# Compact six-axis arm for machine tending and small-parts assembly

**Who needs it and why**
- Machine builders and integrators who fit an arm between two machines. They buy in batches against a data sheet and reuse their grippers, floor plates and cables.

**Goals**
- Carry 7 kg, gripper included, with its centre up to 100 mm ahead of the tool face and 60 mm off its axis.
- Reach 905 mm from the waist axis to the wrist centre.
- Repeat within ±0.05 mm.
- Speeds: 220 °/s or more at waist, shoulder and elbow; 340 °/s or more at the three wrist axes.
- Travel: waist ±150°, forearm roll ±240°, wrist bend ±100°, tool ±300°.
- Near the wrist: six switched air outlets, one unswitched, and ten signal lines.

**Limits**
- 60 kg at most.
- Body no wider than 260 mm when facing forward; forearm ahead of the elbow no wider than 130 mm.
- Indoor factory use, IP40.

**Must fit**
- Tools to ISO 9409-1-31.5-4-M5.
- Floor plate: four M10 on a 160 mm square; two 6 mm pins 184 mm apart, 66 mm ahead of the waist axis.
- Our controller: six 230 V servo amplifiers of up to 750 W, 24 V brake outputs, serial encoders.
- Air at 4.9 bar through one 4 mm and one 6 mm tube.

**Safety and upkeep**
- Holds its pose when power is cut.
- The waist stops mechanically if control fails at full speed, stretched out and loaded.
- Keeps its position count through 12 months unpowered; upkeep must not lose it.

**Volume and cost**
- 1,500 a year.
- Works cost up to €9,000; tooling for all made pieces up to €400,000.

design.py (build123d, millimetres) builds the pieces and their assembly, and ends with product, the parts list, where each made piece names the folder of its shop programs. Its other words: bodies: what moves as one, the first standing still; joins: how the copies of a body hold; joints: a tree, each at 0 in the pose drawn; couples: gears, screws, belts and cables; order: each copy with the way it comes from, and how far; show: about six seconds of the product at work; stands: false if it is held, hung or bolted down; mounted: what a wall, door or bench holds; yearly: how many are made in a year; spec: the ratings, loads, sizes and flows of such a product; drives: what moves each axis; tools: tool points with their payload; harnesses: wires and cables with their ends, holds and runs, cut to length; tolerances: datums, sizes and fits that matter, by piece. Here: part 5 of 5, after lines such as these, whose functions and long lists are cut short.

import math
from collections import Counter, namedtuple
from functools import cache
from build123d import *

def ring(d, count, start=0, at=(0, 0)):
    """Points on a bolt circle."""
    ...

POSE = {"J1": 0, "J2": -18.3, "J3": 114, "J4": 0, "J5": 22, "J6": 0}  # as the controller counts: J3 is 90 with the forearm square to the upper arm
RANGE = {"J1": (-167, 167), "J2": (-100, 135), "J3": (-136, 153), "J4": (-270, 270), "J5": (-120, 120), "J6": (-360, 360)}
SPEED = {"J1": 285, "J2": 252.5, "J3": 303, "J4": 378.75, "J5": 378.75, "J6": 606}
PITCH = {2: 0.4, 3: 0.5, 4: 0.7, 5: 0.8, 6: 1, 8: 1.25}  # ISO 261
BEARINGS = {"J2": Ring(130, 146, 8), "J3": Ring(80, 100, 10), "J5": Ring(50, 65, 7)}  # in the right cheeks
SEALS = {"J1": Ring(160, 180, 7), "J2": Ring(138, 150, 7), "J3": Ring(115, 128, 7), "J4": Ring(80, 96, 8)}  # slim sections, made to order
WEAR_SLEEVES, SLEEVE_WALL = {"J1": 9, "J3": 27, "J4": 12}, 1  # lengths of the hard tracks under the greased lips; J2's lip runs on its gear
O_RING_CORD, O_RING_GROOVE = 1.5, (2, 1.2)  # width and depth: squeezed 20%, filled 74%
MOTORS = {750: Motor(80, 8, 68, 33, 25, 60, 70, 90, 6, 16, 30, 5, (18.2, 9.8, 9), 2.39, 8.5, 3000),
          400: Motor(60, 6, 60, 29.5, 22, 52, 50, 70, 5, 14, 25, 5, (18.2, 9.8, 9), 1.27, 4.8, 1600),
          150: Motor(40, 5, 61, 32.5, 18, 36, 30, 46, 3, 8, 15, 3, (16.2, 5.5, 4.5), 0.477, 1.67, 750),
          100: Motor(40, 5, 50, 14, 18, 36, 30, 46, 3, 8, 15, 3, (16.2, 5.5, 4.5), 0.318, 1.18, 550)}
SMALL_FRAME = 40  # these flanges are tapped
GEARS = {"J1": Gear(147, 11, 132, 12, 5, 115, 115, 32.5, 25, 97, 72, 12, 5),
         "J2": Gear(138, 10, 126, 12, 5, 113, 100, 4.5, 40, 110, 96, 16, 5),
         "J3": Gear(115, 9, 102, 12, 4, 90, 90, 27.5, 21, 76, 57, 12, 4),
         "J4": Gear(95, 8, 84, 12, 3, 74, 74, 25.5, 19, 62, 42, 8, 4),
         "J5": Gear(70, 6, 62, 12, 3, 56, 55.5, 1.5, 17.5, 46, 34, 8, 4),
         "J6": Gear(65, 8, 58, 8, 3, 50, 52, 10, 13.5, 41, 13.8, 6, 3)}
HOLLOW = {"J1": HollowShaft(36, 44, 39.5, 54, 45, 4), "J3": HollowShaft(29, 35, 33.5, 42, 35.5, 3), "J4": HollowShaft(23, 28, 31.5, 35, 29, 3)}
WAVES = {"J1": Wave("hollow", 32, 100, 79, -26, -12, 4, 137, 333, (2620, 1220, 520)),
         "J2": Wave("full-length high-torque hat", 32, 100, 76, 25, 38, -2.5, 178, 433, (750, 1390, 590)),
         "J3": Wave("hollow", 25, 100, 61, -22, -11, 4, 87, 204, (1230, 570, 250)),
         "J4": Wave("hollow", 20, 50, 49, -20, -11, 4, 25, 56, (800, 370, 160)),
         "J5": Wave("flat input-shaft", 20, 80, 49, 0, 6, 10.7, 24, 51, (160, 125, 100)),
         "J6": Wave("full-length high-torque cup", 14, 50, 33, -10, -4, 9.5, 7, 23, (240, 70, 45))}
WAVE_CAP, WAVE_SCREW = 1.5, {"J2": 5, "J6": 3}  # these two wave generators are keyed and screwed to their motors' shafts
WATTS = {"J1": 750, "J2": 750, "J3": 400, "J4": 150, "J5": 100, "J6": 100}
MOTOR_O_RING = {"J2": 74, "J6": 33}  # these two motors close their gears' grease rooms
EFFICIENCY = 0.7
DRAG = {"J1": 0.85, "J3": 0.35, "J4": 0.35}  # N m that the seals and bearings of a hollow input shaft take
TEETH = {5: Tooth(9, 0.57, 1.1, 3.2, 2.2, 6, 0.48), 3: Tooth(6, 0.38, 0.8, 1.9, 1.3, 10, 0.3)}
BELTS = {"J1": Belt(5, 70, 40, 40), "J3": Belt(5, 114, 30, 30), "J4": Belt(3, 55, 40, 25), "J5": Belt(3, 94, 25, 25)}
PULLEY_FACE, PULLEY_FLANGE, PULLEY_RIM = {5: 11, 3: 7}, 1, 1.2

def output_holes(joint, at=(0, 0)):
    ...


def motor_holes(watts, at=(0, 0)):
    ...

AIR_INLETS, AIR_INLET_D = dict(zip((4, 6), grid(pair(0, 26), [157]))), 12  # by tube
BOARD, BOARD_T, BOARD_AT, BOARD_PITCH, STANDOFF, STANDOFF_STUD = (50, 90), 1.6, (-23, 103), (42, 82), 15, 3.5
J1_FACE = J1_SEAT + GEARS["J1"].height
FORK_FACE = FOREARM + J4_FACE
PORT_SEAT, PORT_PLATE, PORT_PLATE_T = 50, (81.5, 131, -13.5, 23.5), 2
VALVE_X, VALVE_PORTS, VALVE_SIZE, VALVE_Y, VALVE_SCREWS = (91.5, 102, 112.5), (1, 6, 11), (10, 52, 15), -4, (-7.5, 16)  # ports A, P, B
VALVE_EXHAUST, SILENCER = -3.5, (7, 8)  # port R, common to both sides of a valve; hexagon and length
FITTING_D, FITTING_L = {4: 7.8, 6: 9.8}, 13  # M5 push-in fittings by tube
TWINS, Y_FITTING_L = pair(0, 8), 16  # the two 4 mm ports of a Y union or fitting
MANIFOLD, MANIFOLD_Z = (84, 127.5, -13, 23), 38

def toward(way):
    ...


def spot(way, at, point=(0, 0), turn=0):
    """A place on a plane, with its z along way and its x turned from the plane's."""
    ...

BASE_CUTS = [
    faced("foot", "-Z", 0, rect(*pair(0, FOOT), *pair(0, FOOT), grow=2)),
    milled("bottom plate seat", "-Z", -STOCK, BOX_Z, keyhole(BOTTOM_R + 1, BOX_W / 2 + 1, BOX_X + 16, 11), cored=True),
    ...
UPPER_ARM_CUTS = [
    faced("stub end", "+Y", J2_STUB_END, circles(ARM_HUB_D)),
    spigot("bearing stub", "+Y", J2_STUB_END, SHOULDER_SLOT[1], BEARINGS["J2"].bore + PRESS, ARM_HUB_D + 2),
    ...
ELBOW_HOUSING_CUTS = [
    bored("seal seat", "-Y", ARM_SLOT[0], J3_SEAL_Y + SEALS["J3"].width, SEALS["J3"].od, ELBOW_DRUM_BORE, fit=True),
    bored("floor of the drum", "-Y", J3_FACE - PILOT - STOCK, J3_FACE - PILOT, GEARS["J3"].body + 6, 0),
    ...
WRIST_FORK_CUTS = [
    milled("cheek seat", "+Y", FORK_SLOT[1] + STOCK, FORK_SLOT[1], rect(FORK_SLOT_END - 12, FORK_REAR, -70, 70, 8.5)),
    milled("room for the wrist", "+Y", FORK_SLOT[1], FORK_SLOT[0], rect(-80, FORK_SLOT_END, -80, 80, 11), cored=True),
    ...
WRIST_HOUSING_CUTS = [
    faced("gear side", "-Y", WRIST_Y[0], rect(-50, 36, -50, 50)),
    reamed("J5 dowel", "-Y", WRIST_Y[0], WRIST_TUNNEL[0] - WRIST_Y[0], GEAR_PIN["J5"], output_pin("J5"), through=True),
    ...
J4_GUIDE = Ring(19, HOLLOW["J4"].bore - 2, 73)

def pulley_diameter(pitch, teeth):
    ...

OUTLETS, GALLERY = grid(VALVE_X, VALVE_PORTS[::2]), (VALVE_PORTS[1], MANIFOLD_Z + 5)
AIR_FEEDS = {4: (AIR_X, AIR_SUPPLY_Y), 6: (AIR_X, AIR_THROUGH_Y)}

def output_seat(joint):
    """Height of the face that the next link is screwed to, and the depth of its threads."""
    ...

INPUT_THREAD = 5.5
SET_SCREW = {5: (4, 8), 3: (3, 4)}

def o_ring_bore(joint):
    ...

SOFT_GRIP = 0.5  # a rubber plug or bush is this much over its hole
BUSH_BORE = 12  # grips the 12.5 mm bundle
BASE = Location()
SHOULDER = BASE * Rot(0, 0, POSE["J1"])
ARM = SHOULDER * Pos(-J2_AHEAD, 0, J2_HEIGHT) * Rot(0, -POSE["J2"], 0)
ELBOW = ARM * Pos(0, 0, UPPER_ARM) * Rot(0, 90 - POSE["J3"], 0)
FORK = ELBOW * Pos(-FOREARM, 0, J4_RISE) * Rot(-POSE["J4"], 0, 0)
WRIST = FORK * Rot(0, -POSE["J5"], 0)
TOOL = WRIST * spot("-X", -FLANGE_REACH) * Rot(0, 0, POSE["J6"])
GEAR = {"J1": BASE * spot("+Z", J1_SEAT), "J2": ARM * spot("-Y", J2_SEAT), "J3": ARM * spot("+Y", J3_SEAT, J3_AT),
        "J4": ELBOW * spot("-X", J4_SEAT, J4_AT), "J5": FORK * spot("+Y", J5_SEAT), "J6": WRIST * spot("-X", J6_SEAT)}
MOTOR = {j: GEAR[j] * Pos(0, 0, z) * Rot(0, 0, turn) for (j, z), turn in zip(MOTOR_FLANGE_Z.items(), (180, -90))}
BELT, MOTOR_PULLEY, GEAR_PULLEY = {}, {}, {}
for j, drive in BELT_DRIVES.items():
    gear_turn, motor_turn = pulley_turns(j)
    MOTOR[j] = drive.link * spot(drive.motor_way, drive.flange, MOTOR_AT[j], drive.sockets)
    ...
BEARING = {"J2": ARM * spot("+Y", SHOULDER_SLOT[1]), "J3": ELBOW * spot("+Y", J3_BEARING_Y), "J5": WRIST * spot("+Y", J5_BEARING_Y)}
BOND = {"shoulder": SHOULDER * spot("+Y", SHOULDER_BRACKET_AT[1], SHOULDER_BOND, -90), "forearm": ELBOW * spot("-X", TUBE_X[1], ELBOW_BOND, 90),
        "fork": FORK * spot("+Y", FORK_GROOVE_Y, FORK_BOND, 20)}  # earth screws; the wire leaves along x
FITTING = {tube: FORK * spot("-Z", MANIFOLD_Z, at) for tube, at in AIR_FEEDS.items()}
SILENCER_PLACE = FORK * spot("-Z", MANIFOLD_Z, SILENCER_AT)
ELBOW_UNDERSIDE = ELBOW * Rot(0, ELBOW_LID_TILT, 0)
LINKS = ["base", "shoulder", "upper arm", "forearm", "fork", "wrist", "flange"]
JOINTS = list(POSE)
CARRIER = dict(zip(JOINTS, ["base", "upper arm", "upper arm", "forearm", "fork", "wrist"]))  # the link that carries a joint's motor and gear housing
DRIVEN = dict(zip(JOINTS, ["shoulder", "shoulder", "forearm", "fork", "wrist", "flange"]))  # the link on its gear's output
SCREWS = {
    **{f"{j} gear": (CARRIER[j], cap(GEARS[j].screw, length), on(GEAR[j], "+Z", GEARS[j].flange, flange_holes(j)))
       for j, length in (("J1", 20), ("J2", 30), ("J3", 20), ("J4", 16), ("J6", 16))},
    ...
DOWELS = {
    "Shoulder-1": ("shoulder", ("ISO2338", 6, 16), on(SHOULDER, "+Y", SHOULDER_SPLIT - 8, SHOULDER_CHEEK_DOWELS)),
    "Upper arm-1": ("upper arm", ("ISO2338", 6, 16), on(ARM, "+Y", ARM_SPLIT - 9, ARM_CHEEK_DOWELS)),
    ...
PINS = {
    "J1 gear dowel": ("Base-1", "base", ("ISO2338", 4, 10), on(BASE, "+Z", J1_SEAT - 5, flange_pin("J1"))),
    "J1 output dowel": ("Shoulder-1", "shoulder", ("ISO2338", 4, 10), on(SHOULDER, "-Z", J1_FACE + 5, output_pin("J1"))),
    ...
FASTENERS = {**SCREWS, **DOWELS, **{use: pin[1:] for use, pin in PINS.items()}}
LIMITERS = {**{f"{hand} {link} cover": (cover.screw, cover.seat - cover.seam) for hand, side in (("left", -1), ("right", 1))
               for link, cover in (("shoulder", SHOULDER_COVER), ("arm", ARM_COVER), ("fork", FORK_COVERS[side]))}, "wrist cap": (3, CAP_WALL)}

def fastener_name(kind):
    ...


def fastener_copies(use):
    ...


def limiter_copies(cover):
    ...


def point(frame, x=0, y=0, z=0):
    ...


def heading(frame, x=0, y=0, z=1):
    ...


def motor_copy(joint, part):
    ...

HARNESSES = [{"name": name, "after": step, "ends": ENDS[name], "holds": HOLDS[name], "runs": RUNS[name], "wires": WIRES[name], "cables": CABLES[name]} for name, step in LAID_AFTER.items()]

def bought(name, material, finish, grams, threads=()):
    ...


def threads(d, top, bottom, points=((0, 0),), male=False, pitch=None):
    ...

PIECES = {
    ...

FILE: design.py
    "Earth lock washer": bought("serrated lock washer DIN 6798 A4.3", "spring steel", "zinc steel", 0.1),
    "Small lock washer": bought("serrated lock washer DIN 6798 A3.2", "spring steel", "zinc steel", 0.05),
    "Earth nut": {"bought": "ISO4032 M4"},
    "Inlet nut": bought("bulkhead nut M12x1", "brass", "nickel", 1.9, threads(AIR_INLET_D, 0, 4, pitch=1)),
    "Solenoid valve": bought("5/2 double solenoid valve with common exhaust port, 10 mm wide, 24 V 0.35 W, 7 bar, with gasket", "aluminium", "light grey plastic", 24),
    "Silencer": bought("sintered bronze exhaust silencer M5", "brass", "brass", 1.5, threads(5, 0, -4, male=True)),
    "Air fitting 4 mm": bought("miniature push-in fitting M5, 4 mm tube, 10 bar", "brass", "nickel", 4, threads(5, 0, -4, male=True)),
    "Air Y fitting": bought("miniature push-in swivel Y fitting M5, two 4 mm tubes, 10 bar", "brass", "nickel", 7, threads(5, 0, -4, male=True)),
    "Air union 4 mm": bought("push-in straight union with fixing ear, 4 mm tube, 10 bar", "PBT-GF30", "black plastic", 4),
    "Air Y union": bought("push-in Y union with fixing ear, one 6 mm tube to two of 4 mm, 10 bar", "PBT-GF30", "black plastic", 6),
    "Port plug": bought("blanking plug M5 with bonded gasket, 10 bar", "brass", "grey steel", 1.9, threads(5, 0, -4, male=True)),
    "Washer": bought("small washer ISO 7092, size 5", "steel", "zinc steel", 0.3),

    "Standoff": bought(f"hexagon standoff M3 x {STANDOFF}, male and female", "brass", "nickel", 3, threads(3, 0, -STANDOFF_STUD, male=True) + threads(3, STANDOFF, STANDOFF / 2)),
    "Tube plug": bought("headed rubber plug with a pry notch, for a 9.5 hole", "silicone", "white plastic", 0.5),
    "Fork plug": bought("rubber blanking plug with lip, bead and pull tab, for a 50 hole", "silicone", "white plastic", 9),
    "Cable bush": bought(f"slit cable bush {BUSH_BORE} x {J4_GUIDE.bore + SOFT_GRIP} x 9", "rubber NBR", "black rubber", 1),
    "Tie mount": bought("heat-stabilised cable tie mount 12 x 12, for bonding", "PA6", "white plastic", 0.2),
    "Cable clip": bought("nylon P-clip for a 5 mm bundle", "PA6", "white plastic", 0.2),
    **{fastener_name(kind): {"bought": f"{kind[0]} {'M' * (kind[0] != 'ISO2338')}{kind[1]}x{kind[2]}", "finish": "bright steel"} for _, kind, _ in FASTENERS.values()},
}
for tube in AIR_INLETS:
    PIECES[f"Air inlet {tube} mm"] = bought(f"push-in bulkhead elbow M12x1, {tube} mm tube, 10 bar", "brass", "nickel", 20, threads(AIR_INLET_D, 0, 15, male=True, pitch=1))
for watts, m in MOTORS.items():
    unit = f"AC servo motor {watts} W 230 V, {m.square} mm flange, {m.rated} N m, 6000 rpm, with shaft seal, 24 V spring brake {m.brake} mm long and 17 bit absolute encoder"
    PIECES[f"Motor {watts} W stator"] = bought(unit, "aluminium", "black paint", 0.52 * m.grams, threads(m.screw, 0, -m.flange, motor_holes(watts)) if m.square == SMALL_FRAME else ())
    PIECES[f"Motor {watts} W rotor"] = bought(unit, "steel", "bright steel", 0.2 * m.grams, threads(m.key, m.reach, m.reach - 2.5 * m.key))
    PIECES[f"Motor {watts} W brake"] = bought(unit, "steel", "grey steel", 0.23 * m.grams)
    PIECES[f"Motor {watts} W encoder"] = bought(unit, "PBT-GF30", "black plastic", 0.05 * m.grams)
for j, wave in WAVES.items():
    unit = f"strain wave reducer, {wave.kind} unit size {wave.size} with crossed roller bearing, {wave.ratio} to 1, {wave.rated} N m"
    seat, depth = output_seat(j)
    pulley_holes = threads(HOLLOW[j].screw, -HOLLOW[j].end, INPUT_THREAD - HOLLOW[j].end, ring(HOLLOW[j].pcd, 6)) if j in HOLLOW else ()
    PIECES[f"{j} gear housing"] = bought(unit, "alloy steel", "blackened steel" if j == "J6" else "grey steel", wave.grams[0])
    PIECES[f"{j} gear output"] = bought(unit, "bearing steel", "blackened steel" if j == "J6" else "bright steel", wave.grams[1],
                                        threads(GEARS[j].out_screw, seat, seat - depth, output_holes(j)))
    PIECES[f"{j} wave generator"] = bought(unit, "alloy steel", "bright steel", wave.grams[2], pulley_holes)
for part in ("inner", "outer"):
    PIECES[f"J5 input bearing {part} ring"] = bought(PIECES["J5 gear housing"]["bought"], "bearing steel", "ground steel", 2)
for j, belt in BELTS.items():
    width, d, bore, screw = TEETH[belt.pitch].width, pulley_diameter(belt.pitch, belt.motor_teeth), MOTORS[WATTS[j]].shaft, SET_SCREW[belt.pitch][0]
    PIECES[f"{j} belt"] = {**bought(f"timing belt HTD {belt.pitch * belt.teeth}-{belt.pitch}M-{width}", "rubber", "black rubber", belt.pitch ** 2 * belt.teeth * width / 1350), "flexible": True}
    PIECES[f"Pulley {belt.motor_teeth} teeth"] = bought(f"flanged timing pulley HTD {belt.pitch}M, {belt.motor_teeth} teeth, {width} mm belt, bore {bore} with keyway", "aluminium 6061", "aluminium",
                                                        (d * d - bore * bore) * PULLEY_FACE[belt.pitch] / 430,
                                                        [{"male": False, "d": screw, "pitch": PITCH[screw], "from": [-d / 2, 0, 0], "to": [-bore / 2, 0, 0]}])
for teeth, flanged in ((25, PIECES["Pulley 25 teeth"]), (30, PIECES.pop("Pulley 30 teeth"))):
    PIECES[f"Open pulley {teeth} teeth"] = {**flanged, "bought": "single-" + flanged["bought"]}
for j, b in BEARINGS.items():
    for part in ("inner", "outer"):
        PIECES[f"{j} bearing {part} ring"] = bought(f"sealed thin section ball bearing {b.bore} x {b.od} x {b.width}, clearance C4", "bearing steel", "ground steel", (b.od ** 2 - b.bore ** 2) * b.width / 450)
for j, s in SEALS.items():
    PIECES[f"{j} lip seal"] = bought(f"rotary shaft seal {s.bore} x {s.od} x {s.width}", "rubber NBR", "black rubber", s.od * s.width / 25)
for j, length in WEAR_SLEEVES.items():
    PIECES[f"{j} wear sleeve"] = bought(f"hardened and ground wear sleeve {SEALS[j].bore - 2 * SLEEVE_WALL} x {SEALS[j].bore} x {length}", "stainless steel 420", "ground steel", SEALS[j].bore * length / 43)
for j in WAVE_SCREW:
    PIECES[f"{j} O ring"] = {"bought": f"ORING {o_ring_bore(j)}x{O_RING_CORD}", "material": "rubber NBR"}
    PIECES[f"{j} motor O ring"] = {"bought": f"ORING {MOTOR_O_RING[j]}x{O_RING_CORD}", "material": "rubber NBR"}

# ================================================================ bodies, joints and drives
PULLEY_COPY = {"J1": "Pulley 40 teeth-1", "J3": "Open pulley 30 teeth-1", "J4": "Open pulley 25 teeth-1", "J5": "Pulley 25 teeth-1"}
GEAR_PULLEY_COPY = {**{j: f"{j} gear pulley-1" for j in HOLLOW}, "J5": "Open pulley 25 teeth-2"}


def copies(name, count):
    return [f"{name}-{k + 1}" for k in range(count)]


def firsts(*names):
    return [f"{name}-1" for name in names]


BODIES = {
    "base": firsts("Base"),
    "shoulder": firsts("Shoulder", "Shoulder cheek", "Left shoulder cover", "Right shoulder cover", "Waist lid", "J1 cable guide", "J1 lip seal", "J2 lip seal",
                       "J2 output O ring", "J2 bearing outer ring", "Short cable bracket", "Flat cable bracket") + ["Earth lock washer-3"],
    "upper arm": firsts("Upper arm", "Arm cheek", "Left arm cover", "Right arm cover", "J2 adapter", "J2 O ring", "J2 motor O ring", "J3 motor plate", "J2 bearing inner ring",
                        "J3 bearing outer ring", "J3 wear sleeve", "Air union 4 mm", "Air Y union")
                 + ["Flat cable bracket-3", "Flat cable bracket-2"] + copies("Washer", 6) + copies("Guide screw", 2),
    "forearm": firsts("Elbow housing", "Elbow lid", "Forearm tube", "Tube lid", "J4 motor plate", "J3 lip seal", "J4 lip seal", "J3 bearing inner ring", "Medium cable bracket")
               + ["Earth lock washer-4"] + copies("Tube plug", 4),
    "fork": firsts("Wrist fork", "Fork cheek", "Left fork cover", "Right fork cover", "Valve manifold", "Port plate", "J4 cable guide", "Cable bush", "Cable clip", "Fork plug",
                   "Air fitting 4 mm", "Air Y fitting", "Silencer", "Small lock washer", "J4 wear sleeve", "J5 bearing outer ring", "J5 input bearing outer ring")
            + ["Signal socket-2", "Signal cap-1"] + copies("Solenoid valve", 3) + copies("Port plug", 7),
    "wrist": firsts("Wrist housing", "Wrist cap", "J6 adapter", "J6 O ring", "J6 motor O ring", "J5 bearing inner ring", "Tie mount", "J5 cable floor") + ["J5 input bearing outer ring-2"],
    "flange": firsts("Tool flange"),
}
AXES = {"J1": BASE * spot("+Z", J1_FACE), "J2": ARM * spot("-Y", 0), "J3": ELBOW * spot("-Y", 0), "J4": FORK * spot("-X", FORK_FACE), "J5": WRIST * spot("-Y", 0), "J6": TOOL}


def hinge(name, on_body, moves, place):
    return {"name": name, "type": "hinge", "on": on_body, "moves": moves, "at": point(place), "axis": heading(AXES[name[:2]])}


HINGES = [{**hinge(j, LINKS[k], LINKS[k + 1], AXES[j]), "range": [round(end - POSE[j], 1) for end in RANGE[j]]} for k, j in enumerate(JOINTS)]
COUPLES, DRIVES = [], []
for j, wave in WAVES.items():
    BODIES[CARRIER[j]] += [f"{j} gear housing-1", *(motor_copy(j, part) for part in ("stator", "brake", "encoder"))]
    BODIES[DRIVEN[j]].append(f"{j} gear output-1")
    BODIES[f"{j} rotor"] = [motor_copy(j, "rotor"), PULLEY_COPY.get(j, f"{j} wave generator-1")]
    HINGES.append(hinge(f"{j} rotor", CARRIER[j], f"{j} rotor", MOTOR[j]))
    # A flexible cup turns against its wave generator. At J2 the circular spline stands still, and the hat moves with the motor: that adds one turn.
    gear_ratio, belt_ratio, m = wave.ratio + (j == "J2"), 1, MOTORS[WATTS[j]]
    COUPLES.append({"follows": f"{j} input" if j in BELTS else f"{j} rotor", "drive": j, "ratio": -gear_ratio,
                    "between": [f"{j} wave generator-1", f"{j} gear output-1"], "unit": True})
    if j in BELTS:
        belt_ratio = BELTS[j].gear_teeth / BELTS[j].motor_teeth
        BODIES[CARRIER[j]].append(f"{j} belt-1")
        BODIES[f"{j} input"] = [f"{j} wave generator-1", GEAR_PULLEY_COPY[j]]
        HINGES.append(hinge(f"{j} input", CARRIER[j], f"{j} input", GEAR[j]))
        COUPLES.append({"follows": f"{j} rotor", "drive": f"{j} input", "between": [PULLEY_COPY[j], GEAR_PULLEY_COPY[j]], "belt": f"{j} belt-1"})
    rated, peak = (gear_ratio * min(torque * belt_ratio * EFFICIENCY, torque * belt_ratio - DRAG.get(j, 0)) for torque in (m.rated, m.peak))
    DRIVES.append({"joint": j, "by": [motor_copy(j, "stator"), motor_copy(j, "rotor")], "rated": round(min(wave.rated, rated), 1),
                   "peak": round(min(wave.peak, peak), 1), "speed": SPEED[j], "brake": True})
BODIES["J3 input"].append("J3 pulley flange-1")
BODIES["J5 input"] += copies("J5 input bearing inner ring", 2)
for cover in LIMITERS:
    BODIES[SCREWS[cover][0]] += limiter_copies(cover)
for use, (body, _, _) in FASTENERS.items():
    BODIES[body] += fastener_copies(use)

# The wear sleeves go on with retaining compound.
# Lip seals, limiters and dowels have their oversize as sold, and are drawn at nominal size
PRESSED = [("J1 lip seal", "Shoulder"), ("J2 lip seal", "Shoulder"), ("J3 lip seal", "Elbow housing"), ("J4 lip seal", "Forearm tube"),
           ("J2 bearing inner ring", "Upper arm"), ("J3 bearing inner ring", "Elbow housing"), ("J5 bearing inner ring", "Wrist housing"), ("Cable bush", "J4 cable guide"),
           ("J1 wear sleeve", "Base"), ("J3 wear sleeve", "Upper arm"), ("J4 wear sleeve", "Wrist fork"), ("Stop pin", "Base"), ("Stop buffer", "Stop pin")]
SNAPPED = [("J1 cable guide", "Shoulder"), ("J4 cable guide", "Wrist fork"), ("Fork plug", "Wrist fork")]
JOINS = ([[*firsts(a, b), "press"] for a, b in PRESSED] + [[*firsts(a, b), "snap"] for a, b in SNAPPED] + [[plug, "Forearm tube-1", "press"] for plug in copies("Tube plug", 4)]
         + [[*fastener_copies(use), pin[0], "press"] for use, pin in PINS.items()]
         + [[limiter, f"{cover.capitalize()}-1", "press"] for cover in LIMITERS for limiter in limiter_copies(cover)]
         + [[dowel, piece, "press"] for piece in DOWELS for dowel in fastener_copies(piece)]
         + [[name, motor_copy("J6", "stator"), "glue"] for name in firsts("Tie mount", "J5 cable floor")])  # epoxy, good to 150 C
# The seats of pressed bearings and wear sleeves are held close enough to keep their oversize.
TOLERANCES = {name: {"features": [{"at": point(spot(f.way, (f.top + f.bottom) / 2, f.at[0])), "d": f.d, "size": "js7"} for f in cuts if f.kind == "spigot"]}
              for name, cuts in (("Base", BASE_CUTS), ("Upper arm", UPPER_ARM_CUTS), ("Elbow housing", ELBOW_HOUSING_CUTS),
                                 ("Wrist fork", WRIST_FORK_CUTS), ("Wrist housing", WRIST_HOUSING_CUTS))}


# ================================================================ order of assembly
def put(names, frame=None, way="+Z", travel=40):
    names = [names] if isinstance(names, str) else names
    return {"put": names} if frame is None else {"put": names, "from": heading(frame, *toward(way)), "travel": travel}


def steer(name, frame, *moves):
    return {"put": [name], "path": [[round(Vector(move).length * v, 3) for v in heading(frame, *move)] for move in moves]}


def fasten(use, travel=0):
    _, kind, places = FASTENERS[use]
    return put(fastener_copies(use), places[0], travel=travel or kind[2] + 10)


def fit(name, frame, way, travel=40):
    """A piece and the screws that bear its name."""
    return [put(f"{name}-1", frame, way, travel), fasten(name.lower())]


def group(name, steps, frame, way, travel):
    return [{"group": name, "steps": steps}, put(f"@{name}", frame, way, travel)]


def motor_unit(joint):
    return [motor_copy(joint, part) for part in ("stator", "rotor", "brake", "encoder")]


def bearing_unit(joint):
    return put(firsts(f"{joint} bearing inner ring", f"{joint} bearing outer ring"), BEARING[joint])


def cover_on(name, frame, way, travel=30):
    """A plastic cover, with its limiters pressed in first."""
    return [*group(name, [put(f"{name.capitalize()}-1"), put(limiter_copies(name), frame, way, 25)], frame, way, travel), fasten(name)]


def belted_gear(joint, way, inside=()):
    unit = [*firsts(f"{joint} gear housing", f"{joint} gear output", f"{joint} wave generator"), *inside]
    steps = [put(unit), put(GEAR_PULLEY_COPY[joint], GEAR_PULLEY[joint]), fasten(f"{joint} gear pulley", 20)]
    gear = [put(unit, GEAR[joint], way, 110)] if joint in ("J3", "J5") else group(f"{joint} gear", steps, GEAR[joint], way, 110)
    return [fasten(f"{joint} gear dowel", 50), *gear, fasten(f"{joint} gear", 60)]


def motor_pulley(joint):
    return [put(PULLEY_COPY[joint], MOTOR[joint]), fasten(f"{joint} motor pulley", 35)]


def belted_motor(joint, travel, extras=()):
    washers = [put(copies("Washer", 4), MOTOR[joint], "-Z", 130)] * (joint == "J3")
    steps = [put(f"{joint} motor plate-1"), put(motor_unit(joint), MOTOR[joint], "-Z"), *washers, fasten(f"{joint} motor", 130), *motor_pulley(joint), *extras]
    return group(f"{joint} motor", steps, MOTOR[joint], "-Z", travel)


def belt_on(joint):
    """The belt goes on slack, and the motor then slides away from the gear."""
    return {"put": [f"{joint} belt-1"], "in_place": "threaded"}


def coaxial_drive(joint):
    return [put(f"{joint} adapter-1"), put(f"{joint} motor O ring-1", MOTOR[joint], "-Z", 10), put(motor_unit(joint), MOTOR[joint], "-Z"), fasten(f"{joint} motor", 130),
            put(f"{joint} wave generator-1", GEAR[joint]), fasten(f"{joint} wave generator"),
            *group(f"{joint} gear", [put(firsts(f"{joint} gear housing", f"{joint} gear output")), put(f"{joint} O ring-1", GEAR[joint], "-Z", 20)], GEAR[joint], "+Z", 40)]


ORDER = [
    put("Base-1"), put("J1 wear sleeve-1", BASE), put("Stop pin-1", BASE, "+Z", 60), put("Stop buffer-1", BASE), *belted_gear("J1", "+Z"),
    *belted_motor("J1", 190, [put("Long cable bracket-1", BASE, "-Z", 140), fasten("base bracket", 140)]), belt_on("J1"), fasten("J1 motor plate", 190),
    *group("shoulder", [put("Shoulder-1"), put("J1 lip seal-1", SHOULDER, "-Z", 20), put("J2 lip seal-1", SHOULDER, "+Y", 20), fasten("Shoulder-1"),
                        fasten("J1 output dowel", 50), fasten("J2 output dowel", 60)], SHOULDER, "+Z", 60),
    fasten("J1 output", 70), put("J1 cable guide-1", SHOULDER, "+Z", 140), put("Short cable bracket-1", SHOULDER, "+Y"), fasten("shoulder bracket"),
    *group("upper arm", [put("Upper arm-1"), fasten("Upper arm-1"), bearing_unit("J2"), put("J3 wear sleeve-1", ARM, "+Y"), put("Flat cable bracket-3", ARM, "+Y", 50), fasten("hub bracket", 30),
                         fasten("J2 gear dowel"), *group("J2 drive", coaxial_drive("J2"), ARM, "-Y", 150), fasten("J2 gear"), put("J2 output O ring-1", ARM, "-Y", 10),
                         # The J3 belt hangs on the gear's pulley and down into its pocket; the open end of the motor's pulley slides into it.
                         *belted_gear("J3", "+Z"), put("J3 gear pulley-1", ARM, "-Y"), belt_on("J3"), put("J3 pulley flange-1", ARM, "-Y"), fasten("J3 gear pulley"),
                         *belted_motor("J3", 150), put(copies("Guide screw", 2), ARM, "+Y", 150),
                         put(copies("Washer", 6)[4:], ARM, "-Y"), fasten("J3 motor plate", 40)], ARM, "+Y", 220),
    fasten("J2 output"), *fit("Shoulder cheek", SHOULDER, "+Y", 60), steer("Flat cable bracket-1", SHOULDER, (0, 3, 0), (-15, 0, 30), (0, 40, 0)), fasten("shoulder cheek bracket"),
    # The body's harness is laid with the panel, while the arm's right side is open on the J3 motor's sockets.
    *group("panel", [put("Connector panel-1"), *fit("Main socket", BASE, "+X", 15), put("Signal socket-1", BASE, "+X", 20), fasten("base signal socket"),
                     put("Long signal cap-1", BASE, "+X", 20), put(firsts("Air inlet 4 mm", "Air inlet 6 mm"), BASE, "-X", 25), put(copies("Inlet nut", 2), BASE, "+X", 20),
                     put(copies("Standoff", 4), BASE, "-X", 15), put("Encoder board-1", BASE, "-X", 25), fasten("board"), *fit("Battery lid", BASE, "+X", 15),
                     put("Earth stud-1", BASE, "+X", 20), *(put(name, BASE, "-X", 15) for name in ["Earth lock washer-1", *copies("Earth nut", 2)])], BASE, "+X", 50),
    put("Earth lock washer-3", BOND["shoulder"]), fasten("shoulder earth"),
    fasten("panel"), put("Earth lock washer-2", BASE, "+X", 15), fasten("earth terminal"), *fit("Bottom plate", BASE, "-Z", 20),
    *group("elbow", [put("Elbow housing-1"), put("J3 lip seal-1", ELBOW, "-Y", 20), bearing_unit("J3"), fasten("Elbow housing-1"), fasten("J3 output dowel", 60)], ELBOW, "+Y", 140),
    fasten("J3 output", 90), put("Medium cable bracket-1", ELBOW, "-X", 75), fasten("elbow bracket"),
    *fit("Arm cheek", ARM, "+Y"), put("Flat cable bracket-2", ARM, "+Y", 20), fasten("arm cheek bracket"), put(firsts("Air union 4 mm", "Air Y union"), ARM, "+Y", 25), fasten("unions"),
    steer("Waist lid-1", SHOULDER, (0, 0, 12), (-150, 0, 0)), fasten("waist lid", 12), put("Earth lock washer-4", BOND["forearm"], "+Z", 15), fasten("forearm earth"),
    # The J4 belt is hung on the gear's pulley first; the open end of the motor's pulley slides into it, guided through the hatch.
    *group("tube", [put("Forearm tube-1"), *belted_gear("J4", "+Z"), put("J4 lip seal-1", ELBOW, "-X", 20), put("J4 belt-1", ELBOW, "+X", 120),
                    *belted_motor("J4", 130), fasten("J4 motor plate", 130)], ELBOW, "-X", 40),
    fasten("tube", 200), put(copies("Tube plug", 4), ELBOW, "-X", 15),
    *group("fork", [put("Wrist fork-1"), put("J4 wear sleeve-1", FORK, "+X"), fasten("J4 output dowel"), fasten("Wrist fork-1")], FORK, "-X", 40),
    fasten("J4 output", 110), put("J4 cable guide-1", FORK, "-X", 170), put("Cable bush-1", FORK, "-X", 100),
    {"group": "valves", "steps": [put("Valve manifold-1"), fasten("gallery plugs"), put("Silencer-1", FORK, "-Z", 15), put("Air Y fitting-1", FORK, "-Z", 15),
                                  put("Air fitting 4 mm-1", FORK, "-Z", 20), put(copies("Solenoid valve", 3), FORK, "-Z", 20), fasten("valves")]},
    steer("@valves", FORK, (0, 0, -4.5), (0, 70, 0)), *fit("Port plate", FORK, "+Z", 15), put(copies("Port plug", 7), FORK, "+Z", 15),
    put("Signal socket-2", FORK, "+Z", 20), fasten("fork signal socket"), put("Signal cap-1", FORK, "+Z", 20),
    *group("J5 motor", [put(motor_unit("J5")), *motor_pulley("J5")], FORK, "+Y", 90),
    *belted_gear("J5", "-Z", copies("J5 input bearing inner ring", 2) + copies("J5 input bearing outer ring", 2)),
    # The J5 belt hangs on the motor's pulley; the gear's open pulley slides into it, and its set screw is tightened between the belt's runs.
    belt_on("J5"), *group("J5 gear pulley", [put(GEAR_PULLEY_COPY["J5"]), fasten("J5 gear pulley", 20)], FORK, "-Y", 20), fasten("J5 motor"), put("Fork plug-1", FORK, "-X", 15),
    *group("wrist", [put("Wrist housing-1"), bearing_unit("J5"), fasten("Wrist housing-1"), fasten("J5 output dowel"), *cover_on("wrist cap", WRIST, "+X", 20)], WRIST, "+Y", 70), fasten("J5 output", 70),
    *group("J6 drive", [*coaxial_drive("J6"), fasten("J6 gear"), *group("flange", [put("Tool flange-1"), fasten("Tool flange-1")], TOOL, "+Z", 15),
                        fasten("J6 output")], WRIST, "-X", 95), fasten("J6 adapter"),
    steer("Tie mount-1", WRIST, (0, 1.5, 0), (3, 0, 0), (0, 25, 0)), put("J5 cable floor-1", WRIST, "+Y", 25),
    *fit("Fork cheek", FORK, "+Y", 25), *fit("Cable clip", FORK, "+Y", 15), put("Small lock washer-1", BOND["fork"], "+Z", 15), fasten("fork earth"),
    *fit("Elbow lid", ELBOW_UNDERSIDE, "-Z", 20), *fit("Tube lid", ELBOW, "+Y", 20),
    *(step for link, frame in (("shoulder", SHOULDER), ("arm", ARM), ("fork", FORK)) for hand, way in (("left", "-Y"), ("right", "+Y")) for step in cover_on(f"{hand} {link} cover", frame, way)),
]


def move(seconds, *angles):
    return {"move": {j: round(angle - POSE[j], 1) for j, angle in zip(JOINTS, angles)}, "seconds": seconds}


product = {
    "name": "Compact six-axis industrial arm, 7 kg, 905 mm",
    "yearly": 1500,
    "pieces": PIECES,
    "bodies": BODIES,
    "joins": JOINS,
    "tolerances": TOLERANCES,
    "joints": HINGES,
    "couples": COUPLES,
    "drives": DRIVES,
    "tools": [{"on": "Tool flange-1", "at": point(TOOL), "payload_kg": 7}],
    "harnesses": HARNESSES,
    "order": ORDER,
    "show": [move(1.2, -70, 25, 100, 0, 55, -180), move(0.6, -70, 42, 102, 0, 36, -180), move(0.6, -70, 20, 95, 0, 65, -180),
             move(1.6, 105, -20, 110, 90, -60, 180), move(0.9, 105, 35, 50, 180, -5, 180), move(0.7, 105, -10, 105, 180, 5, 90), move(1.4, *POSE.values())],
    "stands": False,
    "mounted": ["Base-1"],
    "spec": {"grams": 51000, "volts": 230, "ip": 40, "mates": [["Tool flange-1", "PCD 31.5"], ["Base-1", "holes 160"]],
             "flows": [{"of": "air", "bar": 4.9, "in": point(FITTING[6], y=TWINS[0], z=Y_FITTING_L - 2), "out": point(FORK, *AIR_FEEDS[6], PORT_SEAT - 6), "bore": 2},
                       {"of": "air", "bar": 4.9, "in": point(FITTING[4], z=FITTING_L - 2), "out": point(FORK, VALVE_X[0], GALLERY[0], MANIFOLD_Z + 1), "bore": 1.2},
                       {"of": "air", "in": point(FORK, VALVE_X[0], VALVE_EXHAUST, MANIFOLD_Z + 1), "out": point(SILENCER_PLACE, z=1), "bore": 1.6}]},
}
